We sell farm machinery through dealers, and the contractors and co-ops they supply keep asking for a drone. I'd like us to make an agricultural quadcopter that spreads fertiliser and seed, with two spray heads already on board for liquid work. The liquid tank and pump come later as a kit, built round whatever you leave room for. The kit feeds the heads through 8 mm hoses. It has to carry 20 kg of granules, throw a full load out within a minute and tell the pilot how much is left. Hopper out, tank in, without tools.

One person drives it to the field in a pickup. Folded, by hand and without tools, it must stay within 950 x 750 mm on the floor and 850 mm high. Open, with the propellers turning, it works from our 2.6 m square pad. Keep it under 35 kg with battery and no load. I want 7 minutes of loaded hover per battery, leaving a fifth of the charge, and full thrust of at least 1.6 times the loaded weight. The battery is the pack our dealers stock: 14 cells, 51.8 V, 20 Ah, 8 kg, 98 x 250 x 260 mm, with a guide groove and a catch notch in each 98 mm side and a blade socket under a nose at the back. Expect 40 °C, fertiliser dust and a hose-down every evening.

Plan on 2,000 a year, at a works cost of about $3,000 without the battery. Dealers will do the repairs with ordinary keys and screwdrivers. We have saws, lathes, mills, a sheet-metal shop, an electronics bench and an assembly line. Outside we can call on moulders, foundries, forges, extruders, composite and rubber firms, platers and circuit board houses.

## Design

**What the brief means in newtons and amps**

The weight budget is 31.5 kg with the battery, so 51.5 kg loaded. Each rotor lifts 51.5 × 9.81 / 4 = 126 N in hover. I size for 237 N at full thrust. An arm with its rotor 560 mm from the hinge then bends the hinge with 237 × 0.56 = 133 N m.

**1. Propellers that fit both the pad and the folded arm**

- Hover current falls as the propeller grows. At 1,092 mm the rotors take about 4 × 27 = 108 A and everything else up to 10 A, so 20 Ah × 0.8 / 118 A gives 8.1 minutes. An 850 mm propeller needs 1.28 times the rotor power and gives 6.5 minutes, which is too short.
- A much larger propeller needs longer arms. On arms of 560 mm the rotors stand about 1,186 mm apart fore and aft, so 1,092 mm leaves 94 mm between the circles of the tips. A folded blade lies back along its arm; at 508 mm from its pivot it ends short of the hinge.
- A one-piece propeller would reach 546 mm both ways from its folded motor, which stands near a corner of the 950 x 750 mm, and stick out. So each blade swings on its own pivot, 38 mm from the rotor's axis.

**2. Four long arms in a small footprint**

- If all four arms fold at one height, the folded propellers of two arms lie side by side along each flank, which takes about 135 mm more on each side. That makes the machine about 940 mm wide against a limit of 750.
- So the frame rises 11° toward the nose, which puts the front hinges 88 mm above the rear ones. The front arms fold rearward above and the rear arms forward below. Open, the arms slope 6° the other way, which brings the motors back to within about 35 mm of one height.

**3. A frame with a hole in the middle**

- Hopper and battery both go in from above, so a central plate is no use. Four box beams of 30 x 60 x 2 mm leave an opening of 430 x 260 mm.
- At mid-length, lift bends a side beam with at most 237 × 0.593 = 141 N m. Over a section modulus of 5,317 mm³ that is 27 MPa, low even when tripled at a screw hole, since 6063-T6 yields at 170. A carbon frame would save weight that we don't need to buy, so the cost aim settles it: sawn extrusion.
- Forged and milled 6061 corners join the beams and carry the hinge forks. A front corner turned over serves at the rear, so there are two kinds and not four.
- Upside down, the loaded hopper pulls with 23.7 × 9.81 = 232 N, and its weight no longer keeps it in place. The battery pulls with 78 N, and its catches hold about 60 N. So a 25 mm webbing strap with a buckle runs over each, screwed to the side beams.

**4. A hinge that locks by hand and stays locked**

- A threaded collar would hold the arm, but it clogs with fertiliser and can be left half tight. An 87 mm lever and a 63 mm link instead press the arm root's flange against the fork and stop 2.5° past dead centre. A folding load then pushes the lever on to the tube, where a clip is the second lock.
- The fork's cheeks are 55 mm apart at their middles, so the 8 mm pin takes 133 / 0.055 = 2.4 kN at each. At its tapped end 21.5 mm² is left, which gives 112 MPa of shear. Bending is the harder load: the arm's bushes sit 9 mm inside the cheeks' middles, and 2.4 kN × 9 mm over 33.5 mm³ is about 650 MPa. That calls for hardened 420 steel, which yields above 1,300 MPa; fatigue at the thread is still to be worked out.
- The 40 x 37 mm carbon tube sees 237 × 0.464 = 110 N m where it leaves the root: 65 MPa.

**5. Rotors without gearboxes**

- Hover needs about 5 N m at 2,350 rpm. Full thrust at 3,200 rpm needs 5 × (3,200 / 2,350)² = 9.3 N m. A direct-drive outrunner rated 5.5 N m, 10 at its peak, covers both.
- We buy the wound stator and magnet ring and make the carrier, bell and shaft. Two 6001 bearings carry the rotor.
- At full thrust a blade pulls 0.033 kg m × (335 rad/s)² = 3.7 kN. Hub and strap hold its M8 bolt from both sides.
- Blades are glass-filled nylon moulded over an aluminium root plate. Carbon-filled nylon is stiffer but dearer. The estimated flutter limit is 3,900 rpm, still to be tested.

**6. Weighing and throwing 20 kg**

- Urea at 0.75 kg/L needs 27 L, and the hopper holds about 30 L. It rests only on the buttons of four 20 kg load cells, so they weigh all of it. Its strap stays slack in flight, or they would read wrong. Under the strap the hopper can rise 3 to 4 mm. But the load's centre lies 45 mm ahead of the strap, so upside down the hopper tips about its rear buttons, 51 mm behind the strap, which then takes 232 × 96 / 51 = 437 N. At the front buttons, 161 mm ahead of the rear ones, the hopper rises 161 / 51 times as far, 9 to 13 mm. The buttons stand only 5 mm in their grooves, so the front ones come out and the rear ones alone guide it back.
- The 215 mm disc at 1,100 rpm needs 0.45 kg/s × 115 rad/s × 0.1075² m² = 0.6 N m to throw 27 kg a minute. That is the gearmotor's whole rating; 20 kg a minute takes 0.44 N m and leaves 0.16 for the agitator.
- A slow upper shaft turns an agitator at 110 rpm, and a servo turns a flat gate.
- Granules leave 51 to 61 mm above the ground. Between the feet the skids arch up to 74 mm underneath, to let them out.
- Four thumb screws and one plug free the spreader. With its strap open, the hopper then lifts out.

**7. Power and hoses across a moving hinge**

- Tinned copper busbars under the battery's nose feed each arm through two 6 mm² leads, 27 A at rated power. A 15 A fuse protects the supply to the nose.
- Leads run in conduits in the side beams and inside the arm tubes, where two loose turns pay out what folding takes. The rear arms also carry the 8 mm hoses, whose free ends wait beside the frame for the tank kit.
- Plugs on the avionics case are keyed by voltage, so a dealer can't put a 5 V lead into a 54 V port.

**How the pieces are made at 2,000 a year**

- Sawn and jig-drilled: beams and crossbar. Bent tube: skids.
- Forged, then machined: corners, arm roots, stator carriers, bells. Turned: motor shafts and cross pins. Cold headed: 16,000 hinge pins.
- Die cast: motor bases, controller cases, leg sockets, levers, spray-head forks. They need draft, and cores form the round seats.
- Moulded: nylon brackets, ASA covers against sun, PP guards. Walls are mostly 2 to 3.5 mm.
- Rotationally moulded: the HDPE hopper, a closed hollow body with cheap tooling.
- Laser-cut, with no tool to pay for: hub, gate, agitator, busbars.
- Bought: battery, arm tubes, motor windings and magnets, gearmotor, servo, radars, camera, flight modules, connectors, straps.

**Order of assembly and service**

1. Fit conduits, push the beams over the corner spigots and screw them.
2. Add skids, crossbar, ground radar, battery rails, load cells and stowage clips.
3. Build each arm complete with controller, motor and guard, set it in its fork, add link and lever, then push in both hinge pins.
4. Fit trays, avionics, busbars and leads, then the covers.
5. Lower the hopper, pin the spreader to its throat, and screw on the strap over its lid.
6. Slide in the battery, screw on its strap, check the motors' directions, and fit propellers last.

To take off an arm, the dealer lifts its controller, parts the connectors in its leads and draws two hinge pins; a rear arm's hose comes out too. A blade comes off with its hub's two bolts and strap.

**Check against the brief**

- Payload 20 kg and thrust: met by calculation at the budget weight in cool air, since 4 × 237 N is 1.88 times 505 N, against 1.6; thrust to be tested.
- Two spray heads on 8 mm hoses: met in layout, one under each rear motor; the spray to be tested. The tank kit gets the hopper's room, 284 x 250 mm between the beams and 296 x 300 mm above them.
- Dealers' battery: met for fit; its hold upside down to be tested. Rails take its grooves, a plug stands under its nose, and a strap holds it down.
- Full load out in a minute: 20 kg a minute by torque; the agitator's drag and flow through the gate to be tested.
- Amount left: met in layout; accuracy in flight to be tested.
- Under 35 kg: met by estimate, to be confirmed by weighing. The budget is 31.5 kg, but adding up the pieces gives about 33.5 kg, which leaves 1.5. Thrust is then 1.81 times the weight and hover about 7.7 minutes. At 40 °C the air is 8% thinner, which leaves about 1.66 and 7.4; both need a test in that heat.
- 7 minutes: 8.1 worked at the budget weight; to be tested.
- 2.6 m pad: met, about 2.28 x 2.32 m.
- Folded size: met, about 830 x 665 x 761 mm.
- Folding and payload change without tools: met in layout; hand forces to be tested. With battery, hopper and spreader out, about 22 kg remain. The usual limit of 25 kg holds only close to the body, which a load 665 mm wide doesn't allow, so one person needs a ramp to the pickup, not yet drawn.
- 40 °C, fertiliser dust and hose-down: to be tested. The open motors' bearings must be ordered with seals.
- Repair with ordinary tools: met for exchanging screwed pieces, whose screws have hexagon sockets or cross slots. Missed inside the motors: their bearings are pressed and glued, so a dealer changes the whole motor. Is a complete motor as a spare part good enough for your dealers?
- $3,000: not costed. Sawn beams, shared corners, glass-filled blades and laser-cut plates serve it.

Still open: the spreader's shaft ends 37 mm above flat ground, so stubble is a risk. The folded height allows legs 89 mm longer; how high is your customers' stubble? The skids' sloping parts shade some of the spread, and must be moved if a trial shows stripes. The battery's button is the only power switch; is that enough for you? Each refill and each change of battery means opening a buckle. A strap left open could reach a propeller, so the controller arms only after the pilot has confirmed both buckles. He can be wrong, so each needs a switch, which isn't in the model yet.

Two risks I don't accept without a trial before release:

- Upside down, hopper and battery hang in their straps. Both straps must be tried with the loaded machine upside down, and the hopper must drop back on its front buttons afterwards, or the load cells read wrong. To keep these in their grooves it needs a second strap beside them, not yet drawn.
- Four rotors leave no spare if one fails, and the machine then falls. So the flight controller stays below 5 m and 8 m/s, and stops the other three rotors within 0.3 s. Until then they can push the empty machine with 3 × 237 / 33.5 = 21 m/s², which adds 6.4 m/s, and at worst it lands about 18 m on. The fence keeps it 30 m from the pilot, houses and roads, which leaves 12 m for wind and rolling. That costs strips at the field's edge and a walk at each landing. The stop and the fence are still to be tested.

design.py (build123d, millimetres) builds the pieces and their assembly, and ends with product, the parts list, where each made piece names the folder of its shop programs. Its other words: bodies: what moves as one, the first standing still; joins: how the copies of a body hold; joints: a tree, each at 0 in the pose drawn; flexible: thin and springy; stops: copies that meet at the end of a range; loops: pins that close a linkage; couples: gears, screws, belts and cables; followers: pushed along until they touch; cables: drawn only; order: each copy with the way it comes from, and how far; show: about six seconds of the product at work; limbs: a latch, tab or flap that bends as part of its piece; carries: the load of its use; yearly: how many are made in a year; spec: the ratings, loads, sizes and flows of such a product; drives: what moves each axis; tools: tool points with their payload; balances: it walks, flies, swims or balances; unit: two parts of one bought reducer or screw. Part 1 of 5:

FILE: design.py
"""Agricultural quadcopter, 20 kg class, with folding arms, granule hopper, spreader and two atomisers.

x points to the nose, y to its left, z up; the feet stand on z = 0.
"""
import math
from collections import namedtuple
from functools import cache

from build123d import *


# ---- Frame. Its own axes: u along the sloping side beams, y across, w square to both
FRAME_CENTRE, FRAME_SLOPE = (-15, 0, 470), 11
BEAM_W, BEAM_H, BEAM_WALL, BEAM_R = 30, 60, 2, 2
SIDE_Y, SIDE_LENGTH = 145, 380
CROSS_U, CROSS_LENGTH = 230, 220
SPIGOT_LENGTH, SPIGOT_PLAY, SPIGOT_LEAD, CABLE_WAY = 28, 0.15, 1, 20.25
CONDUIT_D, CONDUIT_BORE, CONDUIT_LENGTH = 20, 17.4, 350  # keeps the leads in a side beam off the points of its screws
LEG_SCREW_U, LEG_SCREW_Y = (168, 197), 8
CROSS_SCREW_Y, CROSS_SCREW_W = 98, 19
CROSS_TIE_Y = 88  # screws under the cross beams, which take the pull of the arms' lift
BEAM_TOP, BEAM_FACE = BEAM_H / 2, CROSS_U + BEAM_W / 2

# ---- Arm hinge. Its own axes: x along the open arm, y to the lock's side, z along the pin
HINGE_Y, ARM_SPREAD, ARM_SLOPE, HINGE_ROLL, FOLD = 193, 51, 6, 5, 126
ARM_LENGTH, TUBE_OFFSET, TUBE_D, TUBE_WALL = 560, 22, 40, 1.5
FORK_HALF, GAP_HALF, STOP_X, GAP_BACK, GAP_SIDE, WALL_END = 31, 24, 34, -28, 48, 16
PIN_D, PIN_PLAY, PIN_HEAD_D, PIN_HEAD_H, PIN_LENGTH = 8, 0.04, 13, 3, 61.8
PIN_SOCKET, PIN_SOCKET_DEPTH = 4.05, 2.4  # a 4 mm hexagon key, ISO 2936, holds the pin while its screw is turned
PIN_FLATS, PIN_FLAT_L, LEVER_PIN_D, PIN_LEAD = 7, 9, 10, 0.6
BUSH_D, BUSH_L, SPACER_D, SPACER_T = 10, 10, 15, 1  # flanged plain bearings in the arm root
ROOT_HALF = GAP_HALF - SPACER_T - 0.1
FLANGE_T, SOCKET_D, SOCKET_END, TUBE_START, ROOT_BORE, TUBE_BOLT_X = 6, 45, 96, 42, 32, 80
LEVER_PIVOT, LEVER_ARM, LINK_LENGTH, DEAD_CENTRE, OFF_CENTRE = (26, 62), 87, 56, -2.2, -2.5
LINK_SETTING = 1  # the link screws this far in or out of the root's pin to set the lock
FOLD_STRAIN = 0.05  # degrees by which the arm is pressed into its stop as the lock passes dead centre
EAR_HALF, EAR_GAP, LEVER_HALF, LEVER_WALL, LEVER_WEB, LEVER_CLIP_X = 11.5, 9, 15.5, 3, 10, 117.5
THUMB_T, BAND_X, BAND_W = 3.5, 182, 16
ROOT_POCKET, ROOT_POCKET_R, ROOT_POCKET_FLOOR, ROOT_POCKET_X, ROOT_POCKET_Z = (8, 8.5), 2.5, -8, (6, 16.5, 27), (-16.5, -5.5, 5.5, 16.5)
HOSE_NOTCH_D, HOSE_NOTCH = 16, [(-20, 2), (-32, -14)]  # the hose lies in it while the arm is folded

# ---- Arm end. Its own axes: x outward along the tube, z along the motor's shaft, origin on both
MOTOR_TWIST = 3.5
BASE_L, BASE_W, BASE_H, BASE_BOLT = 56, 66, 34, (18, 26)
STUD_D, STUD_H = 6, 2  # each half of the motor base stands in a hole of the tube, which sets the twist
MOTOR_D, MOTOR_H, BELL_SKIRT, BELL_WALL, BELL_TOP, BELL_BOSS_D, BELL_BOSS_H = 120, 41, 5, 1.5, 2.5, 48, 6
VENTS, VENT_Z, VENT_H, VENT_CUTTER, VENT_DEPTH = 20, 34, 4, 25, 3
SHAFT_D, SHAFT_HEAD_D, SHAFT_HEAD_H, SHAFT_TAIL = 12, 16, 2.5, 3.5
BEARING_D, BEARING_W = 28, 8  # ball bearing 6001
CARRIER_FOOT_D, CARRIER_FOOT_H, CARRIER_D, CARRIER_H = 80, 7, 36, 37.5
STATOR_D, STATOR_Z, STATOR_H, STATOR_PRESS = 109, 12, 18, 0.08
STATOR_GRIP, CARRIER_NECK = 10, 35.8  # the stator is tight between the bearings only, and clear of the neck round the upper one
STATOR_TEETH, MAGNETS, AIR_GAP, BACK_IRON = 36, 42, 0.5, 1.9
MAGNET_Z, MAGNET_STEP, SPACER_TUBE_D = (STATOR_Z - 1, STATOR_Z + STATOR_H + 1), 0.5, 15
HUB_T, HUB_W, HUB_BOLT, BLADE_PITCH, STRAP_T = 10, 36, 11, 76, 4
EYE_D, EYE_H, WASHER_D, WASHER_T, BLADE_SWING = 34, 13.1, 32, 1, (-114, 126)
PIVOT_D, PIVOT_H, PIVOT_PLAY = 15, 16, 0.25  # the sleeve that a blade turns on and its bolt is tightened against
HUB_Z = BASE_H + MOTOR_H + BELL_BOSS_H
BLADE_Z = HUB_Z + HUB_T + WASHER_T + EYE_H / 2
STRAP_Z = HUB_Z + HUB_T + PIVOT_H
# Blade sections: from the pivot, leading edge, trailing edge, pitch angle, thickness
BLADE_ROWS = [(8, 13, -14, 0, 12.4), (28, 17, -19, 3, 10), (52, 25, -35, 11, 6.3), (85, 33, -51, 18, 6.2), (125, 34, -54, 16.5, 6.2),
              (180, 31, -44, 14, 6.2), (250, 26, -31, 11.5, 5.8), (335, 21, -21, 9.5, 4.8), (425, 16, -15, 8, 3.6), (508, 9, -12, 7, 2.2)]
GUARD_R, GUARD_WALL, GUARD_NECK, GUARD_SCREW_R, GUARD_SCREW_ANGLES = 69, 2.5, 96, 62.7, (50, 118, -50, -118)
GUARD_SEAM, GUARD_RIB, GUARD_RIB_X = 0.4, 1.8, -29.6  # the screws draw the seam shut, and neck and rib on to the tube
GUARD_TOP = [(GUARD_R, 0), (68.6, 14), (56, 36)]
GUARD_BOTTOM = [(GUARD_R, 0), (68.6, -16), (53, -45)]
ESC_X, ESC_L, ESC_W, ESC_FLOOR, ESC_SEAM, ESC_ROOF, ESC_FIN = -154, 112, 56, 21, 31, 47, 7.5
ESC_SCREW, ESC_CLAMP_SCREW, ESC_CLAMP_L, ESC_CLAMP_W, ESC_LAMP_X = (49, 21), (18, 28), 50, 65, -39
ESC_BOARD, ESC_POWER_PAD, ESC_SIGNAL_X, ESC_PHASE_PAD = (104, 48), (3.6, 5.5), -3, (46.5, 9)
ESC_PROPS, ESC_GASKET_T, ESC_GASKET_SQUEEZE = [(25, 22.7)], 1.5, 0.3
ESC_RIM = ESC_SEAM - ESC_GASKET_T + ESC_GASKET_SQUEEZE
HEAT_PAD, HEAT_PAD_X, HEAT_RIBS, HEAT_RIB, HEAT_SQUEEZE = (28, 44, 1), 25, (-12, -4, 4, 12), 4.4, 0.2  # on the bare face behind the transistors
POWER_LEAD, PHASE_LEAD, SIGNAL_LEAD, THIN_LEAD = 5, 4.4, 3.5, 2.5  # 6 mm2; 4 mm2; four cores and a screen; coaxial or load cell lead
SUPPLY_LEAD, SLEEVE_BRAID, PHASE_NOTCH, PHASE_Z = 3.6, 18, 26, 26.5  # 2.5 mm2; round the leads at a hinge
INLINE_L, BULLET_D, INLINE_D = 30, 8.5, 9.5  # connectors in the leads, slim enough for every cable way
BOARD_T, BOARD_R, CLAMP_GAP = 1.6, 3, 0.5

# ---- Atomiser, in the arm end's axes
STALK_PIVOT, STALK_D, STALK_FLAT, STALK_LENGTH, HOUSING_D, HOUSING_H = -75, 34, 26, 198, 50, 64
CHEEK_R, CHEEK_T, FORK_FLANGE, FRICTION_T = 20, 3.6, 3, 1.5
NUT_POCKET, NUT_POCKET_DEPTH = 8.2, 1.2  # keeps the wing screw's nut from turning
DIAL_D, DIAL_TICKS, DIAL_DEPTH, STOP_POST_X, STOP_POST_DROP, STALK_SWING = 35, 24, 0.9, 19.5, 7, 19
HOUSING_SCREW, ATOMISER_DISC_D, ATOMISER_DISC_RIM, ATOMISER_DISC_DROP, HOSE_X, HOSE_D = 19.5, 90, 3.6, 17, 42, 8

# ---- Landing gear
SKID_D, SKID_WALL, SKID_BEND_R, SOLE = 22, 1.5, 45, 4
FOOT_X, FOOT_Y, ARCH_X, ARCH_Y, ARCH_Z, ARCH_FOOT_X = 296, 198, 142, 188, 85, 252
HEEL_X, TOE_X, KNEE = -396, 370, (404, 181, 135)
LEG_U, SLEEVE_D, SLEEVE_DROP, SLEEVE_FLOOR, SOCKET_FLANGE = 218, 30, 9, 16, 7
FLANGE_END = -2  # beyond it the sleeve drops, to clear the hinge fork
LEG_RAKE, SLEEVE_LENGTH = {1: 0, -1: 26}, {1: 68, -1: 58}  # front, rear
CROSSBAR_Z, LAMP_Z, TEE_L, TEE_BOLT = 200, 215, 44, 24

# ---- Covers
WALL = 2.5
COVER_SEAM_Z, POD, POD_TOP, DOME_X, DOME_R, DOME_TOP = 476, (214, 138), 604, 252, 48, 613
FRONT_COVER_SCREWS = [(372, 40), (318, 138)]
REAR_COVER_SCREWS = [(-350, 40), (-322, 112)]
TRAY_FLOOR_W, TRAY_SCREW_Y, ANTENNA = -113, 50, (288, 92)
RADAR_W, RADAR_H, RADAR_T, RADAR_SCREW, BRACKET_DEPTH = 96, 84, 20, (41, 35), 56
FRONT_RADAR_U, REAR_RADAR, REAR_RADAR_TILT = 333, (-314, 0, 378), 10

# ---- Avionics and power
CASE_L, CASE_H, CASE_DEPTH, CASE_U, CASE_W = 184, 88, 12, 268, -21
CONNECTOR_BOARD = (176, 80)
MODULE_L, MODULE_H, MODULE_T, MODULE_PITCH = 56, 62, 14, 58
PORT_PITCH, PORT_ROW, ARM_PORT_X, ARM_PORT_ROWS, TOP_PORTS, TOP_ROW = 17, -31, 71, (-2, 22), (-46, 37, 52), 17
BATTERY_X, BATTERY_L, BATTERY_W, BATTERY_Z, BATTERY_H = -168, 98, 250, 262, 260
RAIL_W, RAIL_T, RAIL_Z, RAIL_SCREW_Z = 36, 10, (378, 478), (424, 456)
CATCH_W, CATCH_Z, BARB_H, BARB_RAMPS = 20, (385, 416), 2, (55, 22)  # a tongue in each rail holds the battery down with about 60 N, and lets it in with 20
POWER_X, POWER_DECK, BUSBAR, BUSBAR_PITCH = -252, 474, (16, 132, 4), 24
PLUG_SCREW_Y, TERMINAL_Y, BUSBAR_SCREW_Y, POWER_SCREW = 20, (34, 47), 60, (5, 74)
BOOT_H, BOOT_WALL, BOOT_EAVE, BOOT_SCREW = 21, 2, 10, (-13, 73.5)

# ---- Hopper and spreader
HOPPER_WALL, HOPPER_EDGE_R, HOPPER_BLEND, SHOULDER_Z, NECK_TOP, NECK_R = 3, 9, 4, 527, 741, 20
GASKET_W, GASKET_T, GASKET_SQUEEZE = 8, 6, 2
NECK = [(-99, -98), (-79, -120), (124, -120), (176, -72), (176, 72), (124, 120), (-79, 120), (-99, 98)]
LUG_L, LUG_Z, LUG_TIP, LUG_H, LUG_PROUD, LID_RIM_Z = 36, 711, 8, 14, 4.5, 699
LID_EARS, LID_EAR = [(-1, 68), (1, 45)], (12, 18)  # at the rear and the front, how far from the middle; reach, width
LUG_HOLD, LUG_RAMP = 1.3, 30  # how far a lug reaches over the lid's ledge, and the slope at which it lets go
TRIM_GAP = 0.3  # under the throat's trimmed edge
THROAT_PLAY = 0.8  # on each side of the throat's wall, for the scatter of its moulding
CELL_H, CELL_CASE_H, CELL_SCREW, FRONT_CELL_U, REAR_CELL_X = 17, 14, 20, 122, -66
BUTTON_R, BUTTON_IN, BUTTON_TOP, BUTTON_EDGE_R, BUTTON_PLAY = 7, 5, 22, 3, 0.8  # each load cell's button carries the flat crown of a groove in the hopper's shoulder, which clears the cell's case
THROAT_X, THROAT_R, FLOOR_Z, COLLAR_TOP, COLLAR_SCREW_Z, SPREADER_FOOT = -4, 76, 146, 168, 159, 104
GATE_T, GATE_Z, WINDOW_R, WINDOW_ANGLE = 2.5, 140.1, (28, 64), 60
GEAR_MODULE, GATE_TEETH, PINION_TEETH = 2, 75, 18
SERVO_X = -GEAR_MODULE * (GATE_TEETH + PINION_TEETH) / 2
GEARMOTOR_D, GEARMOTOR_Z, GEARMOTOR_BOLT = 42, (72, 139), 14
SPREADER_R, SPREADER_SCREW_R, SPREADER_SCREW_ANGLES = 93, 86, (45, 135, 225, 315)
SPREADER_GUARD = [(68, 0), (93, 0), (104, 12), (163, 35), (167, 39)]  # radius, drop
SPREADER_DISC_D, SPREADER_DISC_Z, VANE_TOP = 215, 48, 13
AGITATOR_R, AGITATOR_T, AGITATOR_SQUARE, AGITATOR_RATIO = 54, 8, 8, 0.1
INSERT_D, INSERT_L, COLLAR_BOSS = 5.6, 5.7, 6.9  # brass inserts for the thumb screws

DRAFT, FORGING_DRAFT = 1, 3
PILOT = {2.9: 2.3, 3.5: 2.8, 4.2: 3.3}  # for thread-forming screws

X, Y, Z = Vector(1, 0, 0), Vector(0, 1, 0), Vector(0, 0, 1)
FRAME = Pos(FRAME_CENTRE) * Rot(0, -FRAME_SLOPE, 0)
SIDES = (-1, 1)


# ======== Features that the pieces are built from

Bore = namedtuple("Bore", "at along d depth kind", defaults=["plain"])  # kind: plain, tap, ream, or blind (it ends in the drill's point)


def sin(angle):
    return math.sin(math.radians(angle))


def cos(angle):
    return math.cos(math.radians(angle))


def tan(angle):
    return math.tan(math.radians(angle))


def polar(radius, angle):
    return radius * cos(angle), radius * sin(angle)


def point(frame, *xyz):
    return (frame * Pos(*xyz)).position


def way(frame, direction):
    return point(frame, direction) - frame.position


def facing(origin, z_dir, x_dir=None):
    return Plane(origin=origin, x_dir=x_dir, z_dir=z_dir).location


def corners(x, y):
    return [(i * x, j * y) for i in SIDES for j in SIDES]


def both_sides(spots):
    return [(x, side * y) for x, y in spots for side in SIDES]


def rect(length, width, x=0, y=0):
    return [(x + i * length / 2, y + j * width / 2) for i, j in ((-1, -1), (1, -1), (1, 1), (-1, 1))]


def mirrored(half):
    """A closed outline from its half on one side of the x axis."""
    return half + [(x, -y, *r) for x, y, *r in reversed(half) if y]


def outline(points, r=0, inset=0, z=0):
    """A closed sketch through points (x, y) or (x, y, corner radius), drawn inward by inset."""
    if sum(a[0] * b[1] - a[1] * b[0] for a, b in zip(points, points[1:] + points[:1])) < 0:
        points = points[::-1]
    spots, turns = [Vector(p[0], p[1], z) for p in points], []
    for k, spot in enumerate(spots):
        a, b = (spot - spots[k - 1]).normalized(), (spots[(k + 1) % len(spots)] - spot).normalized()
        angle = math.atan2(a.cross(b).Z, a.dot(b))
        corner = spot + Z.cross(a + b) * (inset / (1 + a.dot(b)))
        radius = points[k][2] if len(points[k]) > 2 else r
        if radius:
            radius = max(radius - inset * math.copysign(1, angle), 0.3)
            reach = radius * math.tan(abs(angle) / 2)
            turns.append((corner - a * reach, corner + (b - a).normalized() * radius * (1 / math.cos(angle / 2) - 1), corner + b * reach))
        else:
            turns.append((corner,))
    edges = []
    for turn, following in zip(turns, turns[1:] + turns[:1]):
        if len(turn) == 3:
            edges.append(Edge.make_three_point_arc(*turn))
        if (following[0] - turn[-1]).length > 1e-5:
            edges.append(Edge.make_line(turn[-1], following[0]))
    return Wire(edges)


def prism(points, z0, z1, r=0, draft=0, inset=0, on=Plane.XY):
    """An outline extruded from z0 to z1; with draft it narrows on the way."""
    if not draft:
        return on * Solid.extrude(Face(outline(points, r, inset, z0)), (0, 0, z1 - z0))
    return on * Solid.make_loft([outline(points, r, inset, z0), outline(points, r, inset + abs(z1 - z0) * tan(draft), z1)], ruled=True)


def twin(points, low, high, r=0, draft=DRAFT, on=Plane.XY):
    """An outline extruded both ways from a parting at z = 0, with draft."""
    return on * Solid.make_loft([outline(points, r, abs(z) * tan(draft), z) for z in (low, 0, high)], ruled=True)


def block(x0, x1, y0, y1, z0, z1):
    (x0, x1), (y0, y1), (z0, z1) = sorted((x0, x1)), sorted((y0, y1)), sorted((z0, z1))
    return Solid.make_box(x1 - x0, y1 - y0, z1 - z0, Plane((x0, y0, z0)))


def peg(at, d, length, along=Z, draft=0):
    """A round boss or hole that starts at a point; with draft it narrows on the way."""
    start = Plane(at, z_dir=along)
    return Solid.make_cone(d / 2, d / 2 - length * tan(draft), length, start) if draft else Solid.make_cylinder(d / 2, length, start)


def turned(profile, on=Plane.XY):
    """A closed profile of (radius, z), revolved."""
    return on * Solid.revolve(Face(Plane.XZ * outline(profile)), 360, Axis.Z)


def ring(bore, d, z0, z1):
    return turned([(bore / 2, z0), (d / 2, z0), (d / 2, z1), (bore / 2, z1)])


def sector(radii, middle, angle, z0, z1):
    profile = Face(Plane.XZ * outline([(radii[0], z0), (radii[1], z0), (radii[1], z1), (radii[0], z1)]))
    return Solid.revolve(profile, angle, Axis.Z).rotate(Axis.Z, middle - angle / 2)


def hexagon(across_flats):
    return [polar(across_flats / 2 / cos(30), 60 * k) for k in range(6)]


def round_about(solid, count, start=0):
    return [solid.rotate(Axis.Z, start + 360 * k / count) for k in range(count)]


def faceted(facets, inside, inset=0, edge_r=0, symmetric=True):
    """A convex body bounded by flat facets (three points each), drawn inward by inset, its edges rounded."""
    inside, planes = Vector(inside), []
    for facet in facets:
        for side in ((1, -1) if symmetric else (1,)):
            a, b, c = (Vector(x, side * y, z) for x, y, z in facet)
            normal = (b - a).cross(c - a).normalized()
            normal *= math.copysign(1, normal.dot(a - inside))
            if side > 0 or abs(normal.Y) > 1e-6:
                planes.append((a, normal))
    radius = max(edge_r - inset, 0)
    body = Solid.make_box(1600, 1600, 1600, Plane(inside - Vector(800, 800, 800)))
    for a, normal in planes:
        body = body.split(Plane(a - normal * (inset + radius), z_dir=normal), Keep.BOTTOM)
    return body.offset_3d([], radius, kind=Kind.ARC) if radius else body


def upright(a, b):
    return (*a, 0), (*b, 0), (*b, 1)


def across(a, b):
    return (a[0], 0, a[1]), (b[0], 0, b[1]), (b[0], -1, b[1])


def level(z):
    return across((0, z), (1, z))


def cut(*solids):
    add(list(solids), mode=Mode.SUBTRACT)


def trim(solid):
    add(solid, mode=Mode.INTERSECT)


def drilled(blank, bores):
    with BuildPart() as piece:
        add(blank)
        for bore in bores:
            r, tip = bore.d / 2, bore.d / 2 / tan(59) * (bore.kind == "blind")
            cut(turned([(0, 0), (r, 0), (r, bore.depth), (0, bore.depth + tip)], Plane(bore.at, z_dir=bore.along)))
    return piece.part


def other_hand(part):
    with BuildPart() as piece:
        add(part)
        mirror(about=Plane.XZ, mode=Mode.REPLACE)
    return piece.part


ALONG_X = Plane.YZ  # sketch (y, z), extruded along x
ALONG_Y = Plane.XZ  # sketch (x, z), extruded along -y


# ======== Where the arms, legs and clips stand

def hinge_frame(end, side):
    """The hinge of the front (1) or rear (-1), right (-1) or left (1) arm."""
    first = Plane(FRAME.inverse() * Pos(point(FRAME, CROSS_U, -HINGE_Y, 0)) * Rot(0, 0, -ARM_SPREAD) * Rot(0, ARM_SLOPE, 0) * Rot(-HINGE_ROLL, 0, 0))
    carried = lambda v: Vector(end * v.X, -side * v.Y, end * v.Z)
    return FRAME * facing(carried(first.origin), carried(first.z_dir) * -side, carried(first.x_dir))


def corner_frame(end, side):
    return FRAME * Rot(0, 90 - 90 * end, 0) * Pos(CROSS_U, side * HINGE_Y, 0)


def arm_end_frame(end, side):
    hinge = hinge_frame(end, side)
    along = way(hinge, X)
    return facing(point(hinge, ARM_LENGTH, TUBE_OFFSET, 0), Z - along * along.Z, along) * Rot(side * MOTOR_TWIST, 0, 0)


def toggle():
    """The link's pins in lever and arm root. Shut, the lever lies past dead centre, so that a folding load presses it on to the tube; its clip is the second lock."""
    link = LINK_LENGTH + PIN_FLATS
    span = LEVER_ARM * cos(OFF_CENTRE) - math.sqrt(link**2 - (LEVER_ARM * sin(OFF_CENTRE)) ** 2)
    return Vector(LEVER_PIVOT) + Vector(polar(LEVER_ARM, DEAD_CENTRE + OFF_CENTRE)), Vector(LEVER_PIVOT) + Vector(polar(span, DEAD_CENTRE))


def link_swing():
    """How far the link turns in the lever while the arm folds."""
    corner = lambda span: math.degrees(math.acos((LEVER_ARM**2 + (LINK_LENGTH + PIN_FLATS) ** 2 - span.length**2) / (2 * LEVER_ARM * (LINK_LENGTH + PIN_FLATS))))
    return round(sum(corner(ROOT_PIN.rotate(Axis.Z, -fold) - Vector(LEVER_PIVOT)) for fold in (0, FOLD)), 2)


LEVER_PIN, ROOT_PIN = toggle()
LEVER_IN_HINGE = Pos(LEVER_PIVOT) * Rot(0, 0, DEAD_CENTRE + OFF_CENTRE)
LINK_IN_HINGE = facing(ROOT_PIN, LEVER_PIN - ROOT_PIN, Z)
HINGE_IN_CORNER = corner_frame(1, -1).inverse() * hinge_frame(1, -1)


def socket_frame(end, side):
    """The flange of a leg socket; x points to the frame's end."""
    return FRAME * Pos(end * LEG_U, side * SIDE_Y, -BEAM_TOP) * Rot(0, 0, 90 - 90 * end)


def sleeve_in_socket(end):
    return Pos(0, 0, -SLEEVE_DROP) * Rot(0, -LEG_RAKE[end], 0)


def skid_corners(side):
    """The skid's centre line, from its rear end to its front end."""
    ends = {end: [point(socket_frame(end, side) * sleeve_in_socket(end), 0, 0, -drop) for drop in (SLEEVE_FLOOR, SLEEVE_LENGTH[end] + 18)] for end in SIDES}
    foot = SOLE + SKID_D / 2
    low = [(HEEL_X, FOOT_Y, foot), (-ARCH_FOOT_X, FOOT_Y, foot), (-ARCH_X, ARCH_Y, ARCH_Z), (ARCH_X, ARCH_Y, ARCH_Z), (ARCH_FOOT_X, FOOT_Y, foot), (TOE_X, FOOT_Y, foot), KNEE]
    return ends[-1] + [Vector(x, side * y, z) for x, y, z in low] + ends[1][::-1]


def on_leg(end, side, z):
    """A place on a leg: z runs up the leg, x points inward."""
    line = skid_corners(side)
    top, low = (line[-2], line[-3]) if end > 0 else (line[1], line[2])
    up = (top - low).normalized()
    return facing(low + up * ((z - low.Z) / up.Z), up, Y * -side + up * (side * up.Y))


def clip_bracket_frame(end, side):
    """On the side beam's outer face: x along the folded tube, z away from the beam, y toward the clip."""
    folded = hinge_frame(end, side) * Rot(0, 0, -FOLD)
    band, along = point(folded, BAND_X, TUBE_OFFSET, 0), way(folded, X)
    toward = Vector(-along.Z, 0, along.X).normalized() * -1
    face = Vector(band.X, side * (SIDE_Y + BEAM_W / 2), band.Z)
    return facing(face, Y * side, toward.cross(Y * side)), abs(band.Y - face.Y)


# ======== Frame

def beam(length, bores):
    """A box section along x."""
    with BuildPart() as piece:
        with BuildSketch(Plane.YZ):
            RectangleRounded(BEAM_W, BEAM_H, BEAM_R)
            Rectangle(BEAM_W - 2 * BEAM_WALL, BEAM_H - 2 * BEAM_WALL, mode=Mode.SUBTRACT)
        extrude(amount=length / 2, both=True)
    return drilled(piece.part, bores)


def pilot(beam_at, screw_at, d=4.2):
    """The hole in a beam's wall for a thread-forming screw that stands anywhere on its axis."""
    place = beam_at.inverse() * screw_at
    start, along = place.position, way(place, -Z)
    wall = (abs(start.Z) - BEAM_TOP) / abs(along.Z) if abs(along.Z) > 0.5 else (abs(start.Y) - BEAM_W / 2) / abs(along.Y)
    return Bore(start + along * (wall - 1), along, PILOT[d], BEAM_WALL + 3)


def side_beam_frame(side):
    return FRAME * Pos(0, side * SIDE_Y, 0)


def cross_beam_frame(end):
    """y points out of the frame."""
    return FRAME * Pos(end * CROSS_U, 0, 0) * Rot(0, 0, -90 * end)


def cell_frames(side):
    return [Pos(REAR_CELL_X, side * (SIDE_Y - 1), SHOULDER_Z - CELL_H), FRAME * Pos(FRONT_CELL_U, side * (SIDE_Y - 1), BEAM_TOP)]


def rail_frame(side):
    """z points from the beam to the battery, y up."""
    return facing((BATTERY_X, side * (SIDE_Y - BEAM_W / 2), 0), Y * -side, X * side)


BRACKET_SCREWS, BRACKET_T, BRACKET_FOOT, BRACKET_W = (-46, -74), 3.5, 6, 22
PAYLOAD_CLIPS, PAYLOAD_LEAD, P_CLIP_T, P_CLIP_SCREW = (100, -30), 5, 1.2, 10
STRAP_X, WEBBING = {"Hopper strap": -15, "Battery strap": -140}, (25, 1.5)  # hold hopper and battery down; width, thickness


def payload_clip_frame(u):
    """Under the right beam: the lead runs along y, x points to the clip's screw, z down."""
    return FRAME * facing((u, P_CLIP_SCREW / 2 - SIDE_Y, -BEAM_TOP), -Z, -Y)


def strap_screw(piece, side):
    """On a side beam's outer face, above the conduit; z points outward."""
    x = STRAP_X[piece]
    return facing((x, side * (SIDE_Y + BEAM_W / 2), FRAME_CENTRE[2] + (x - FRAME_CENTRE[0]) * tan(FRAME_SLOPE) + 15), Y * side, X)


def side_beam_holes(side):
    at = side_beam_frame(side)
    screws = [cell * Pos(i * CELL_SCREW, 0, 0) for cell in cell_frames(side) for i in SIDES]
    screws += [rail_frame(side) * Pos(0, z, 0) for z in RAIL_SCREW_Z]
    screws += [clip_bracket_frame(end, side)[0] * Pos(0, y, 0) for end in SIDES for y in BRACKET_SCREWS]
    screws += [payload_clip_frame(u) * Pos(P_CLIP_SCREW, 0, 0) for u in PAYLOAD_CLIPS if side < 0]
    screws += [strap_screw(piece, side) for piece in STRAP_X]
    return [pilot(at, screw) for screw in screws] + [Bore((u, y, k * (BEAM_TOP + 1)), Z * -k, 4.5, 5) for u, y in corners(LEG_SCREW_U[0], LEG_SCREW_Y) for k in SIDES]


def cross_beam_holes(end):
    at = cross_beam_frame(end)
    if end > 0:
        screws = [at * facing((side * TRAY_SCREW_Y, BEAM_W, 0), Y) for side in SIDES]
    else:
        screws = [Pos(POWER_X + POWER_SCREW[0], side * POWER_SCREW[1], POWER_DECK) for side in SIDES]
    ties = [Bore((x, y, -BEAM_TOP - 1), Z, 4.2, 5) for x, y in corners(CROSS_TIE_Y, LEG_SCREW_Y)]
    ties += [Bore((side * CROSS_TIE_Y, LEG_SCREW_Y, BEAM_TOP + 1), -Z, 4.2, 5) for side in SIDES if end < 0]
    return [pilot(at, screw) for screw in screws] + ties + [Bore((x, BEAM_W / 2 + 1, z), -Y, 4.5, 5) for x, z in corners(CROSS_SCREW_Y, CROSS_SCREW_W)]


def make_right_beam():
    return beam(SIDE_LENGTH, side_beam_holes(-1))


def make_left_beam():
    return beam(SIDE_LENGTH, side_beam_holes(1))


def make_front_beam():
    return beam(CROSS_LENGTH, cross_beam_holes(1))


def make_rear_beam():
    return beam(CROSS_LENGTH, cross_beam_holes(-1))


# The corner, about its hinge, square to the frame. Turned over, the same piece serves at the rear.
SIDE_AXIS, SIDE_SHOULDER, CROSS_SHOULDER = HINGE_Y - SIDE_Y, SIDE_LENGTH / 2 - CROSS_U, HINGE_Y - CROSS_LENGTH / 2
NODE = [(-69, 33), (-42, 32.5), (-27, 15), (5, 20), (32, 50), (15, 68), (15, 112), (-15, 112), (-15, 72), (-24, 63), (-69, 63)]
FORK_BLANK = [(-27, 22), (-29.5, -5), (-7, -30.5), (33, -30.5), (83, 12), (83, 32), (62, 40), (36, 52), (14, 58)]
FORK_RELIEF = [(-37, -13, 9), (24, -13, 8), (STOP_X, 1, 0), (STOP_X, 70, 5), (19, 70, 5), (8, 56, 9), (-37, 56, 9), (-37, 100), (76, 100), (76, -56), (-37, -56)]
NODE_POCKET = [(-11, 52), (8, 67), (10, 78), (-10, 78)]
PLATE_POCKETS = [[(-22, 14), (6, 14), (6, 46), (-22, 46)], [(12, 14), (28, 14), (28, 28), (12, 28)], [(12, 33), (28, 33), (28, 48), (12, 48)]]
SPIGOT_SECTION = rect(BEAM_W - 2 * BEAM_WALL - 2 * SPIGOT_PLAY, BEAM_H - 2 * BEAM_WALL - 2 * SPIGOT_PLAY)
SPIGOT_FRAMES = [facing((SIDE_SHOULDER, SIDE_AXIS, 0), -X, Y), facing((0, CROSS_SHOULDER, 0), Y, X)]
GAP_FRAME = HINGE_IN_CORNER * facing((0, GAP_SIDE, 0), -Y, X)
LEVER_GAP_FRAME = HINGE_IN_CORNER * facing((WALL_END, 0, 0), X, Y)
GAP_CORNER_R = 8.5
GAP_SECTION = [(GAP_BACK, -GAP_HALF, GAP_CORNER_R), (70, -GAP_HALF), (70, GAP_HALF), (GAP_BACK, GAP_HALF, GAP_CORNER_R)]
LEVER_GAP_SECTION = rect(60, 2 * GAP_HALF, 60)
FORK_HOLES = [Bore((x, y, FORK_HALF + 1), -Z, PIN_D, 2 * FORK_HALF + 2, "ream") for x, y in ((0, 0), LEVER_PIVOT)]
CABLE_BORE = Bore((SIDE_SHOULDER - SPIGOT_LENGTH - 1, SIDE_AXIS, 0), X, CABLE_WAY, 120)
CABLE_BRANCH = Bore(point(HINGE_IN_CORNER, GAP_BACK + 2, TUBE_OFFSET, 0), way(HINGE_IN_CORNER, -X), 24, 18, "blind")
CORNER_TAPS = [Bore((u - CROSS_U, SIDE_AXIS + j * LEG_SCREW_Y, k * BEAM_TOP), Z * -k, 4, 17, "tap") for u in LEG_SCREW_U for j in SIDES for k in SIDES]
CORNER_TAPS += [Bore((BEAM_W / 2, HINGE_Y - CROSS_SCREW_Y, k * CROSS_SCREW_W), -X, 4, 18, "tap") for k in SIDES]
CORNER_TAPS += [Bore((i * LEG_SCREW_Y, HINGE_Y - CROSS_TIE_Y, k * BEAM_TOP), Z * -k, 4, 17, "tap") for i in SIDES for k in SIDES]


@cache
def corner_forging():
    hinge = Plane(HINGE_IN_CORNER)
    plates = lambda half: prism(rect(300, 300), -half, half, on=hinge)
    with BuildPart() as forging:
        add(twin(NODE, -BEAM_TOP, BEAM_TOP, 3, FORGING_DRAFT - 1))
        add(twin(FORK_BLANK, -66, 50, 6, FORGING_DRAFT - 1) & plates(FORK_HALF))
        split(bisect_by=Plane((82, 0, 0), z_dir=hinge.z_dir.cross(Y)), keep=Keep.TOP)
        for k in SIDES:
            cut(prism(NODE_POCKET, k * (BEAM_TOP + 6), k * (BEAM_TOP - 5), 3, 5))
            for pocket in PLATE_POCKETS:
                mouth = [point(HINGE_IN_CORNER, x, y, k * FORK_HALF) for x, y in pocket]
                top = max(k * p.Z for p in mouth) + 1
                cut(prism([(p.X, p.Y) for p in mouth], k * top, k * (top - 20), 4, FORGING_DRAFT) - plates(FORK_HALF - 2.5))
    return forging.part


@cache
def make_right_corner():
    with BuildPart() as corner:
        add(corner_forging())
        cut(prism(FORK_RELIEF, -FORK_HALF - 1, 60, on=Plane(HINGE_IN_CORNER)))
        cut(prism(GAP_SECTION, 0, 70, on=Plane(GAP_FRAME)))
        cut(prism(LEVER_GAP_SECTION, 0, 30, on=Plane(LEVER_GAP_FRAME)))
        for at in SPIGOT_FRAMES:
            spigot = prism(SPIGOT_SECTION, -1, SPIGOT_LENGTH - SPIGOT_LEAD, 2) + prism(SPIGOT_SECTION, SPIGOT_LENGTH - SPIGOT_LEAD, SPIGOT_LENGTH, 2, 45)
            cut(Plane(at) * (prism(rect(40, 70), 0, 40) - spigot))
        inner, outer = (Vector(spot) for spot in HOSE_NOTCH)
        notch = Plane(inner, X, -Y) * Face(outline(rect(2 * HOSE_NOTCH_D, HOSE_NOTCH_D, HOSE_NOTCH_D / 2), HOSE_NOTCH_D / 2))
        cut(Plane(HINGE_IN_CORNER) * Solid.extrude(notch, outer - inner))
        cut(*(Plane(HINGE_IN_CORNER) * peg(hole.at, hole.d, hole.depth, hole.along) for hole in FORK_HOLES))
    return drilled(corner.part, [CABLE_BORE, CABLE_BRANCH, *CORNER_TAPS])


def make_left_corner():
    return other_hand(make_right_corner())


def make_battery_rail():
    low, high = RAIL_Z
    plan = rect(RAIL_W, high - low, 0, (low + high) / 2)
    with BuildPart() as rail:
        add(prism(plan, 0, RAIL_T, 4, DRAFT))
        cut(prism(plan, 0, RAIL_T - WALL, 4, DRAFT, WALL))
        for z in RAIL_SCREW_Z:
            add(peg((0, z, RAIL_T - 1), 14.5, RAIL_T - 1, -Z, DRAFT))
            cut(peg((0, z, RAIL_T), 9.5, RAIL_T - 3, -Z, DRAFT), peg((0, z, 0), 4.5, 4))
        (tip, root), half, (hold, lead) = CATCH_Z, CATCH_W / 2, (BARB_H / tan(angle) for angle in BARB_RAMPS)
        slot = mirrored_about_z([(half + 2, tip - 2, 3), (half + 2, root, 0.9), (half, root, 0.9), (half, tip, 1)])
        cut(prism(slot, RAIL_T - WALL, RAIL_T))
        barb = [(tip + 1, RAIL_T), (tip + 1 + hold, RAIL_T + BARB_H), (tip + 2 + hold, RAIL_T + BARB_H), (tip + 2 + hold + lead, RAIL_T)]
        add(prism(barb, 1 - half, half - 1, on=ALONG_X))
    return rail.part


SEAT_FOOT = Plane(cell_frames(1)[0].inverse() * FRAME * Pos(0, SIDE_Y, BEAM_TOP))


def make_cell_seat():
    """A wedge that gives the rear load cell a level seat on the sloping beam."""
    with BuildPart() as seat:
        add(prism(rect(62, 27), -30, 0, 4, DRAFT))
        cut(prism(rect(62, 27), -30, -WALL, 4, DRAFT, WALL))
        for i in SIDES:
            add(peg((i * CELL_SCREW, 0, -1), 10, 29, -Z, 0.6))
            cut(peg((i * CELL_SCREW, 0, -30), 5.3, 30, Z, 0.6))
        split(bisect_by=SEAT_FOOT, keep=Keep.TOP)
    return seat.part


CLIP_BACK, CLIP_WRAP, CLIP_FOOT, JAW_SWING = 8, 230, 17, 6
CLIP_WAIST = 3.5  # the stowed arm lies this much askew in its clip, whose bore widens both ways
ARM_CLIP, LOCK_CLIP = (SOCKET_D, 15, 5), (TUBE_D, 10, 3.5)  # bore, width, wall; they let go at about 150 and 50 N


def clip_back(d):
    """From the axis of what a clip holds to the face that it is screwed on by."""
    return d / 2 + CLIP_BACK


CLIP_PAD = clip_bracket_frame(1, -1)[1] - clip_back(SOCKET_D)
BRACKET_FOOT_HOLES = [Bore((0, y, CLIP_PAD + 1), -Z, 4.5, CLIP_PAD + 2) for y in BRACKET_SCREWS]
BRACKET_PAD_HOLES = [Bore((0, j * 5, CLIP_PAD + 1), -Z, 3.2, 6) for j in SIDES]


@cache
def clip_bracket_blank():
    """An arm with one window through it, sketched as (toward the clip, away from the beam). A folded blade lies over its foot, which bears 50 MPa as the clip lets go."""
    pad = CLIP_PAD - BRACKET_T
    shape = [(-82, 0), (-26, 0), (-26, 6), (-12, pad), (13, pad), (13, CLIP_PAD), (-22, CLIP_PAD), (-38, BRACKET_FOOT, 2), (-82, BRACKET_FOOT)]
    window = [(-36, BRACKET_T - 0.3), (-29.5, BRACKET_T - 0.3), (-29.5, 6.8), (-15.9, pad), (-20, pad)]
    with BuildPart() as bracket:
        add(twin(shape, -BRACKET_W / 2, BRACKET_W / 2, 0.8, 0.6, ALONG_X))
        cut(*(prism(window, 0, i * BRACKET_W / 2, 0.6, -0.6, on=ALONG_X) for i in SIDES))
    return bracket.part


def make_clip_bracket():
    return drilled(clip_bracket_blank(), BRACKET_FOOT_HOLES + BRACKET_PAD_HOLES)


def clip_holes(d):
    return [Bore((0, j * 5, -clip_back(d) - 1), Z, PILOT[2.9], 8) for j in SIDES]


@cache
def clip_blank(d, width, wall):
    """A springy C round the x axis that opens toward z, with flared lips."""
    inner, outer, back, lip = d / 2, d / 2 + wall, clip_back(d), CLIP_WRAP / 2 - 90
    with BuildPart() as clip:
        with BuildSketch(Plane.YZ):
            Circle(outer)
            with Locations((0, -back / 2)):
                Rectangle(CLIP_FOOT, back)
            Circle(inner, mode=Mode.SUBTRACT)
            Polygon((0, 0), polar(2 * outer, lip), (0, 2 * outer), polar(2 * outer, 180 - lip), align=None, mode=Mode.SUBTRACT)
            for angle, lean in ((lip, 55), (180 - lip, 125)):
                with Locations(Vector(polar(inner + wall / 2, angle)) + Vector(polar(3, lean))):
                    SlotCenterToCenter(6, wall - 0.2, rotation=lean)
            with Locations((0, 3.5 - back)):
                SlotOverall(4.4, 2.6, rotation=90, mode=Mode.SUBTRACT)
        extrude(amount=width / 2, both=True)
    return clip.part


def make_arm_clip():
    r, half = SOCKET_D / 2, ARM_CLIP[1] / 2
    with BuildPart() as clip:
        add(clip_blank(*ARM_CLIP))
        cut(turned(mirrored([(0, half), (r + half * tan(CLIP_WAIST), half), (r + 0.02, 0)]), ALONG_X))
    return drilled(clip.part, clip_holes(SOCKET_D))


def make_lock_clip():
    return drilled(clip_blank(*LOCK_CLIP), clip_holes(TUBE_D))


# ======== Landing gear

def skid_path(side):
    """Straights and bends of the centre line: (start, end) or (start, middle, end)."""
    line, path = skid_corners(side), []
    last = line[0]
    for before, corner, after in zip(line, line[1:], line[2:]):
        a, b = (corner - before).normalized(), (after - corner).normalized()
        half = a.get_angle(b) / 2
        start, end = corner - a * SKID_BEND_R * tan(half), corner + b * SKID_BEND_R * tan(half)
        path += [(last, start), (start, corner + (b - a).normalized() * SKID_BEND_R * (1 / cos(half) - 1), end)]
        last = end
    return path + [(last, line[-1])]


def leg_bolt_frame(end, side):
    return socket_frame(end, side) * sleeve_in_socket(end) * Pos(0, 0, -SLEEVE_FLOOR - 14)


def skid_holes(side):
    bolts = [frame(end, side) for frame in (leg_bolt_frame, tee_frame) for end in SIDES]
    return [Bore(point(at, 0, -SKID_D / 2 - 1, 0), way(at, Y), 4.3, SKID_D + 2) for at in bolts]


def skid(side):
    edges = [Edge.make_line(*run) if len(run) == 2 else Edge.make_three_point_arc(*run) for run in skid_path(side)]
    with BuildPart() as tube:
        with BuildSketch(Plane(edges[0] @ 0, z_dir=edges[0] % 0)):
            Circle(SKID_D / 2)
            Circle(SKID_D / 2 - SKID_WALL, mode=Mode.SUBTRACT)
        sweep(path=Wire(edges))
    return drilled(tube.part, skid_holes(side))


def make_right_skid():
    return skid(-1)


def make_left_skid():
    return skid(1)


SOCKET_SCREWS = both_sides([(u - LEG_U, LEG_SCREW_Y) for u in LEG_SCREW_U])


def socket_holes(end):
    sleeve, mouth = sleeve_in_socket(end), SLEEVE_LENGTH[end]
    holes = [Bore(point(sleeve, 0, 0, -mouth - 1), way(sleeve, Z), SKID_D + 0.25, mouth + 1 - SLEEVE_FLOOR, "blind")]
    holes += [Bore(point(sleeve, 0, -SLEEVE_D / 2 - 1, -SLEEVE_FLOOR - 14), Y, 4.3, SLEEVE_D + 2)]
    return holes + [Bore((x, y, 1), -Z, 4.5, SOCKET_FLANGE + 2) for x, y in SOCKET_SCREWS]


def socket_core(end):
    sleeve, mouth = Plane(sleeve_in_socket(end)), SLEEVE_LENGTH[end]
    under_cap = block(-60, 90, -20, 20, -120, -SLEEVE_DROP - 3.5)
    under_flange = sleeve * prism(rect(30, 40, FLANGE_END - 17.5), -20, 20, 0, DRAFT) & block(-60, 90, -20, 20, -120, -4.5)
    return sleeve * peg((0, 0, -mouth), SKID_D - 1, mouth + 15, Z, DRAFT) & under_cap.fuse(under_flange)


@cache
def socket_casting(end):
    """The sleeve runs up into the flange and bears on the frame."""
    sleeve, mouth = sleeve_in_socket(end), SLEEVE_LENGTH[end]
    in_side = lambda x, z: (point(sleeve, x, 0, z).X, point(sleeve, x, 0, z).Z)
    web = [(-56, -1), (-14, -1), in_side(-12, -6), in_side(-12, -mouth + 6), in_side(-17, -mouth + 6), (-36, -22), (-56, -SOCKET_FLANGE - 3)]
    side_view = [(-60, 2), (FLANGE_END, 2), (FLANGE_END, -SLEEVE_DROP), (60, -SLEEVE_DROP), (60, -120), (-60, -120)]
    flange = [(-58, 2), (FLANGE_END - 2, 2), (FLANGE_END - 2, -SOCKET_FLANGE), (-58, -SOCKET_FLANGE)]
    with BuildPart() as socket:
        add(Plane(sleeve) * turned([(0, 20), (SLEEVE_D / 2, 20), (SLEEVE_D / 2, -mouth + 1), (SLEEVE_D / 2 - 1, -mouth), (0, -mouth)]))
        trim(twin(side_view, -20, 20, 0, 1.5, ALONG_Y))
        add(twin(web, -2.5, 2.5, 1, 2, ALONG_Y))
        add(twin(flange, -14, 14, 0, DRAFT, ALONG_Y))
        split(bisect_by=Plane.XY, keep=Keep.BOTTOM)
        cut(socket_core(end))
    return socket.part


def make_front_socket():
    return drilled(socket_casting(1), socket_holes(1))


def make_rear_socket():
    return drilled(socket_casting(-1), socket_holes(-1))


STRAP_WALL = 3.5

def u_strap(side_view, sole=0, grip=0):
    """A U round a skid tube on the x axis, open toward z, trimmed to its side view."""
    half, top = SKID_D / 2 - grip, max(p[1] for p in side_view) + 1
    spread = top * tan(0.6)
    with BuildPart() as strap:
        with BuildSketch(Plane.YZ):
            with BuildLine():
                for r, lean in ((half, spread), (half + STRAP_WALL, -spread)):
                    ThreePointArc((-r, 0), (0, -r), (r, 0))
                    for j in SIDES:
                        Line((j * r, 0), (j * (r + lean), top))
                for j in SIDES:
                    Line((j * (half + spread), top), (j * (half + STRAP_WALL - spread), top))
            make_face()
        extrude(amount=40, both=True)
        for x in (-14, -7, 0, 7, 14) if sole else ():
            add(prism(rect(3, 18, x), -half + 3.5, -half - sole, 0, DRAFT) - peg((-40, 0, 0), SKID_D + 2, 80, X))
        trim(prism(side_view, -20, 20, on=ALONG_Y))
    return strap.part


FOOT_L, FOOT_BOLT, FOOT_GRIP = 40, SKID_D / 2 + 2.2, 0.2
TEE_HOLES, FOOT_HOLES = ([Bore((0, -16, z), Y, 4.3, 32) for z in heights] for heights in ((0, TEE_BOLT), (FOOT_BOLT,)))


@cache
def tee_blank():
    return u_strap(mirrored_about_z([(TEE_L / 2 - 1, -16), (TEE_L / 2, 0), (TEE_L / 2 - 0.5, 6, 4), (10, 16, 8), (9, TEE_BOLT + 9, 8)]))


@cache
def foot_blank():
    return u_strap(mirrored_about_z([(FOOT_L / 2 - 1, -16), (FOOT_L / 2, 0), (5, FOOT_BOLT + 7, 6)]), SOLE + FOOT_GRIP, FOOT_GRIP)


def mirrored_about_z(half):
    return half + [(-x, z, *r) for x, z, *r in reversed(half)]


def make_tee():
    return drilled(tee_blank(), TEE_HOLES)


def make_foot_pad():
    return drilled(foot_blank(), FOOT_HOLES)


def tee_frame(end, side):
    """x runs up the leg, z inward."""
    leg = on_leg(end, side, LAMP_Z if end > 0 else CROSSBAR_Z)
    return facing(leg.position, way(leg, X), way(leg, Z))


CROSSBAR_BOLTS = [tee_frame(-1, side) * Pos(0, 0, TEE_BOLT) for side in SIDES]
CROSSBAR_AT = Pos(CROSSBAR_BOLTS[1].position.X, 0, CROSSBAR_BOLTS[1].position.Z)
CROSSBAR_LENGTH = round(2 * CROSSBAR_BOLTS[1].position.Y + 20)
CROSSBAR_HOLES = [Bore(point(CROSSBAR_AT.inverse() * bolt, 0, -13, 0), way(bolt, Y), 4.3, 26) for bolt in CROSSBAR_BOLTS]
SADDLE_SCREW_Y = 32
CROSSBAR_HOLES += [Bore((0, side * SADDLE_SCREW_Y, SKID_D / 2 + 1), -Z, PILOT[4.2], 5) for side in SIDES]


def make_crossbar():
    with BuildPart() as bar:
        with BuildSketch(Plane.XZ):
            Circle(SKID_D / 2)
            Circle(SKID_D / 2 - SKID_WALL, mode=Mode.SUBTRACT)
        extrude(amount=CROSSBAR_LENGTH / 2, both=True)
    return drilled(bar.part, CROSSBAR_HOLES)


SADDLE_DROP = SKID_D / 2 + 0.3


def saddle_hood(r, low, half_length=45):
    return prism([(-r - 0.3, low), (r + 0.3, low), (r, r, r - 0.01), (-r, r, r - 0.01)], -half_length, half_length, on=ALONG_Y)


def make_radar_saddle():
    """Lies over the crossbar (the y axis); the ground radar hangs under it."""
    half, foot = SKID_D / 2, -SADDLE_DROP
    with BuildPart() as saddle:
        add(prism(rect(RADAR_W, RADAR_H), foot, foot + 3, 7))
        add(saddle_hood(half + 3, foot + 1) & prism(rect(60, RADAR_H - 1), foot, half + 4, 0, DRAFT))
        for x, y in corners(*RADAR_SCREW):
            add(peg((x, y, foot + 1), 8, 7, Z, DRAFT))
            cut(peg((x, y, foot), PILOT[3.5], 8))
        for y in (-22, 0, 22):
            add(prism(rect(80, 2, 0, y), foot + 1, half, 0, 0.6) & prism([(-38, foot + 2), (38, foot + 2), (8, half - 1), (-8, half - 1)], -45, 45, on=ALONG_Y))
        add([peg((0, side * SADDLE_SCREW_Y, half - 2), 10, 5, Z, DRAFT) for side in SIDES])
        cut(saddle_hood(half, foot - 1), *(peg((0, side * SADDLE_SCREW_Y, 0), 4.5, half + 3) for side in SIDES))
    return saddle.part


# ======== Arm root and lock

ROOT_BODY = [(-11, -11, 10), (STOP_X + 2, -11, 2), (STOP_X + 2, 45, 2), (-5, 45, 4), (-5, 12, 4), (-11, 6, 4)]
ROOT_FLANGE = rect(FLANGE_T + 1, 52, STOP_X + (FLANGE_T - 1) / 2, 25)
ROOT_EARS = [(STOP_X + 2, 36, 0), (ROOT_PIN.X + 16, 36, 0), (ROOT_PIN.X + 7, ROOT_PIN.Y + 7.5, 7), (ROOT_PIN.X - 7.5, ROOT_PIN.Y + 7.5, 7), (ROOT_PIN.X - 7.5, 51, 3), (STOP_X + 2, 48, 0)]
EAR_FLOOR, SOCKET_BORE = 51, TUBE_D + 0.1
ROOT_HOLES = [Bore((0, 0, GAP_HALF), -Z, BUSH_D, 2 * GAP_HALF, "ream"), Bore((ROOT_PIN.X, ROOT_PIN.Y, EAR_HALF + 1), -Z, PIN_D, 2 * EAR_HALF + 2, "ream"),
              Bore((TUBE_BOLT_X, TUBE_OFFSET + SOCKET_D / 2 + 1, 0), -Y, 4.3, SOCKET_D + 2)]
SOCKET_AXIS = Plane((0, TUBE_OFFSET, 0), z_dir=X)


@cache
def root_forging():
    with BuildPart() as forging:
        add(twin(ROOT_BODY, -GAP_HALF, GAP_HALF, draft=FORGING_DRAFT - 1))
        add(twin(ROOT_FLANGE, -FORK_HALF, FORK_HALF, 2, 1.2))
        add(twin(ROOT_EARS, -EAR_HALF, EAR_HALF, draft=FORGING_DRAFT))
        add(turned([(0, STOP_X + 2), (SOCKET_D / 2, STOP_X + 2), (SOCKET_D / 2, SOCKET_END + 0.5), (0, SOCKET_END + 2.5)], SOCKET_AXIS))
    return forging.part


def make_arm_root():
    with BuildPart() as root:
        add(root_forging())
        cut(*(block(-20, STOP_X, -20, 60, k * ROOT_HALF, k * 40) for k in SIDES))
        cut(block(SOCKET_END, SOCKET_END + 5, -5, 50, -25, 25))
        cut(*(prism(rect(*ROOT_POCKET, x, z), -ROOT_POCKET_FLOOR, 12, ROOT_POCKET_R, on=ALONG_Y) for x in ROOT_POCKET_X for z in ROOT_POCKET_Z))
        cut(block(STOP_X + FLANGE_T + 1, 80, EAR_FLOOR, 80, -EAR_GAP / 2, EAR_GAP / 2))
        cut(turned([(0, -20), (ROOT_BORE / 2, -20), (ROOT_BORE / 2, TUBE_START), (SOCKET_BORE / 2, TUBE_START), (SOCKET_BORE / 2, SOCKET_END - 0.5),
                    (SOCKET_BORE / 2 + 0.5, SOCKET_END), (0, SOCKET_END)], SOCKET_AXIS))
    return drilled(root.part, ROOT_HOLES)


HINGE_PIN_TAP = Bore((0, 0, -PIN_LENGTH), Z, 6, 17, "tap")


def hinge_pin_profile(d):
    head = PIN_HEAD_D / 2
    return [(0, PIN_HEAD_H), (head - 0.8, PIN_HEAD_H), (head, PIN_HEAD_H - 0.8), (head, 0), (d / 2, 0), (d / 2, 2 * PIN_LEAD - PIN_LENGTH), (d / 2 - PIN_LEAD, -PIN_LENGTH), (0, -PIN_LENGTH)]


def hinge_pin_socket():
    return prism(hexagon(PIN_SOCKET), PIN_HEAD_H - PIN_SOCKET_DEPTH, PIN_HEAD_H)


def make_hinge_pin():
    """A sleeve pin, tapped M6 at its foot; the head bears on z = 0."""
    with BuildPart() as pin:
        add(turned(hinge_pin_profile(PIN_D - PIN_PLAY)))
        cut(hinge_pin_socket())
    return drilled(pin.part, [HINGE_PIN_TAP])


ROOT_PIN_HOLE = Bore((0, 0, PIN_D / 2 + 1), -Z, 4, PIN_D + 2, "tap")
LEVER_PIN_HOLE = Bore((0, 0, LEVER_PIN_D / 2 + 1), -Z, 4.1, LEVER_PIN_D + 2)


def cross_pin(d, half, hole):
    r = (d - PIN_PLAY) / 2
    with BuildPart() as pin:
        add(turned([(0, -half), (r - 0.5, -half), (r, 0.5 - half), (r, half - 0.5), (r - 0.5, half), (0, half)], ALONG_X))
        cut(*(block(-PIN_FLAT_L / 2, PIN_FLAT_L / 2, -d, d, k * PIN_FLATS / 2, k * d) for k in SIDES))
    return drilled(pin.part, [hole])


def make_root_pin():
    return cross_pin(PIN_D, EAR_HALF, ROOT_PIN_HOLE)


def make_lever_pin():
    return cross_pin(LEVER_PIN_D, LEVER_HALF, LEVER_PIN_HOLE)


LEVER_PLAN = mirrored([(-7, GAP_HALF - 0.3, 2), (12, GAP_HALF - 0.3, 8), (44, LEVER_HALF + 0.4, 20), (98, LEVER_HALF + 0.4, 8), (112, 11.5, 8), (142, 10, 5)])
LOCK_CLIP_AT = facing((point(LEVER_IN_HINGE, LEVER_CLIP_X, 0, 0).X, TUBE_OFFSET, 0), -Y, X)
LOCK_CLIP_SEAT = LEVER_IN_HINGE.inverse() * LOCK_CLIP_AT * Pos(0, 0, -clip_back(TUBE_D))
LEVER_HOLES = [Bore((0, 0, GAP_HALF + 1), -Z, PIN_D + 0.02, 2 * GAP_HALF + 2, "ream"), Bore((LEVER_ARM, 0, LEVER_HALF + 2), -Z, LEVER_PIN_D, 2 * LEVER_HALF + 4, "ream")]
LEVER_HOLES += [Bore(point(LOCK_CLIP_SEAT, 0, j * 5, -6), way(LOCK_CLIP_SEAT, Z), 3.2, 7) for j in SIDES]


def lever_channel():
    """The lever's hollow, less two ribs that carry the pin close beside the link, and the window for the link's screw."""
    hollow = prism(LEVER_PLAN, 8, -LEVER_WEB, 0, 1.5, LEVER_WALL - 0.2, ALONG_Y) & prism(rect(LEVER_ARM + 18, 60, (LEVER_ARM - 2) / 2), 9, -LEVER_WEB - 1, 0, 2, on=ALONG_Y)
    ribs = [prism(rect(17, 3.4, LEVER_ARM, k * 7.7), -LEVER_WEB - 1, 9, 0, 1.2, on=ALONG_Y) for k in SIDES]
    return hollow.cut(*ribs) + prism(rect(29, 11.4, LEVER_ARM + 6.5), 8, -LEVER_WEB - LEVER_WALL - 1, 3, 1.5, on=ALONG_Y)


@cache
def lever_casting():
    """A channel, open toward the arm, that ends in a flat thumb piece; x runs from its pivot."""
    seat = lambda x, rise: tuple(point(LOCK_CLIP_SEAT, x, 0, -rise))[:2]
    top = LEVER_WEB + LEVER_WALL
    side_view = [(-7, -7, 6.9), (14, -7, 20), (44, -3, 20), (70, -3, 20), (LEVER_ARM - 5, -7.9, 6), (LEVER_ARM + 8, -7.9, 5), (*seat(-9, 0), 2), (*seat(30, 0), 0), (*seat(30, THUMB_T), 0),
                 (*seat(-9, THUMB_T), 4), (LEVER_ARM + 12, top, 6), (-7, top, 6)]
    with BuildPart() as lever:
        add(twin(LEVER_PLAN, -top - 1, 8, on=ALONG_Y))
        trim(prism(side_view, -30, 30))
        cut(lever_channel())
    return lever.part


def make_lock_lever():
    return drilled(lever_casting(), LEVER_HOLES)


BAND_BOLT = SOCKET_D / 2 + 3.5
BAND_HOLES = [Bore((0, BAND_BOLT, 6), -Z, 3.2, 12)]


@cache
def band_blank():
    """A slit ring round the x axis, where the stowage clip grips the arm."""
    with BuildPart() as band:
        with BuildSketch(Plane.YZ):
            Circle(SOCKET_D / 2)
            with Locations((BAND_BOLT - 1, 0)):
                RectangleRounded(10, 8, 1.5)
            Circle(TUBE_D / 2, mode=Mode.SUBTRACT)
            with Locations((BAND_BOLT, 0)):
                Rectangle(16, 2, mode=Mode.SUBTRACT)
        extrude(amount=BAND_W / 2 - 0.5, both=True)
    return band.part


def make_arm_band():
    return drilled(band_blank(), BAND_HOLES)


# ======== Arm end: motor base, guard, controller

def make_motor_base():
    """Half of the tube clamp; the motor stands on the upper one."""
    plan, low = rect(BASE_L, BASE_W), CLAMP_GAP
    with BuildPart() as base:
        add(prism(plan, low, BASE_H, 7, DRAFT))
        saddle = peg((-BASE_L, 0, 0), TUBE_D + 5, 2 * BASE_L, X)
        for pocket in (rect(24, BASE_W - 6), *(rect(10, 40, i * 20) for i in SIDES)):
            cut(prism(pocket, BASE_H, low + 3, 3, 2) - saddle)
        for x, y in corners(*BASE_BOLT):
            cut(peg((x, y, low), 5.9, BASE_H - low, Z, 1.2))
        cut(peg((-BASE_L, 0, 0), TUBE_D, 2 * BASE_L, X))
        add(peg((0, 0, TUBE_D / 2 + 0.5), STUD_D, STUD_H + 0.5, -Z, 2))
    return base.part
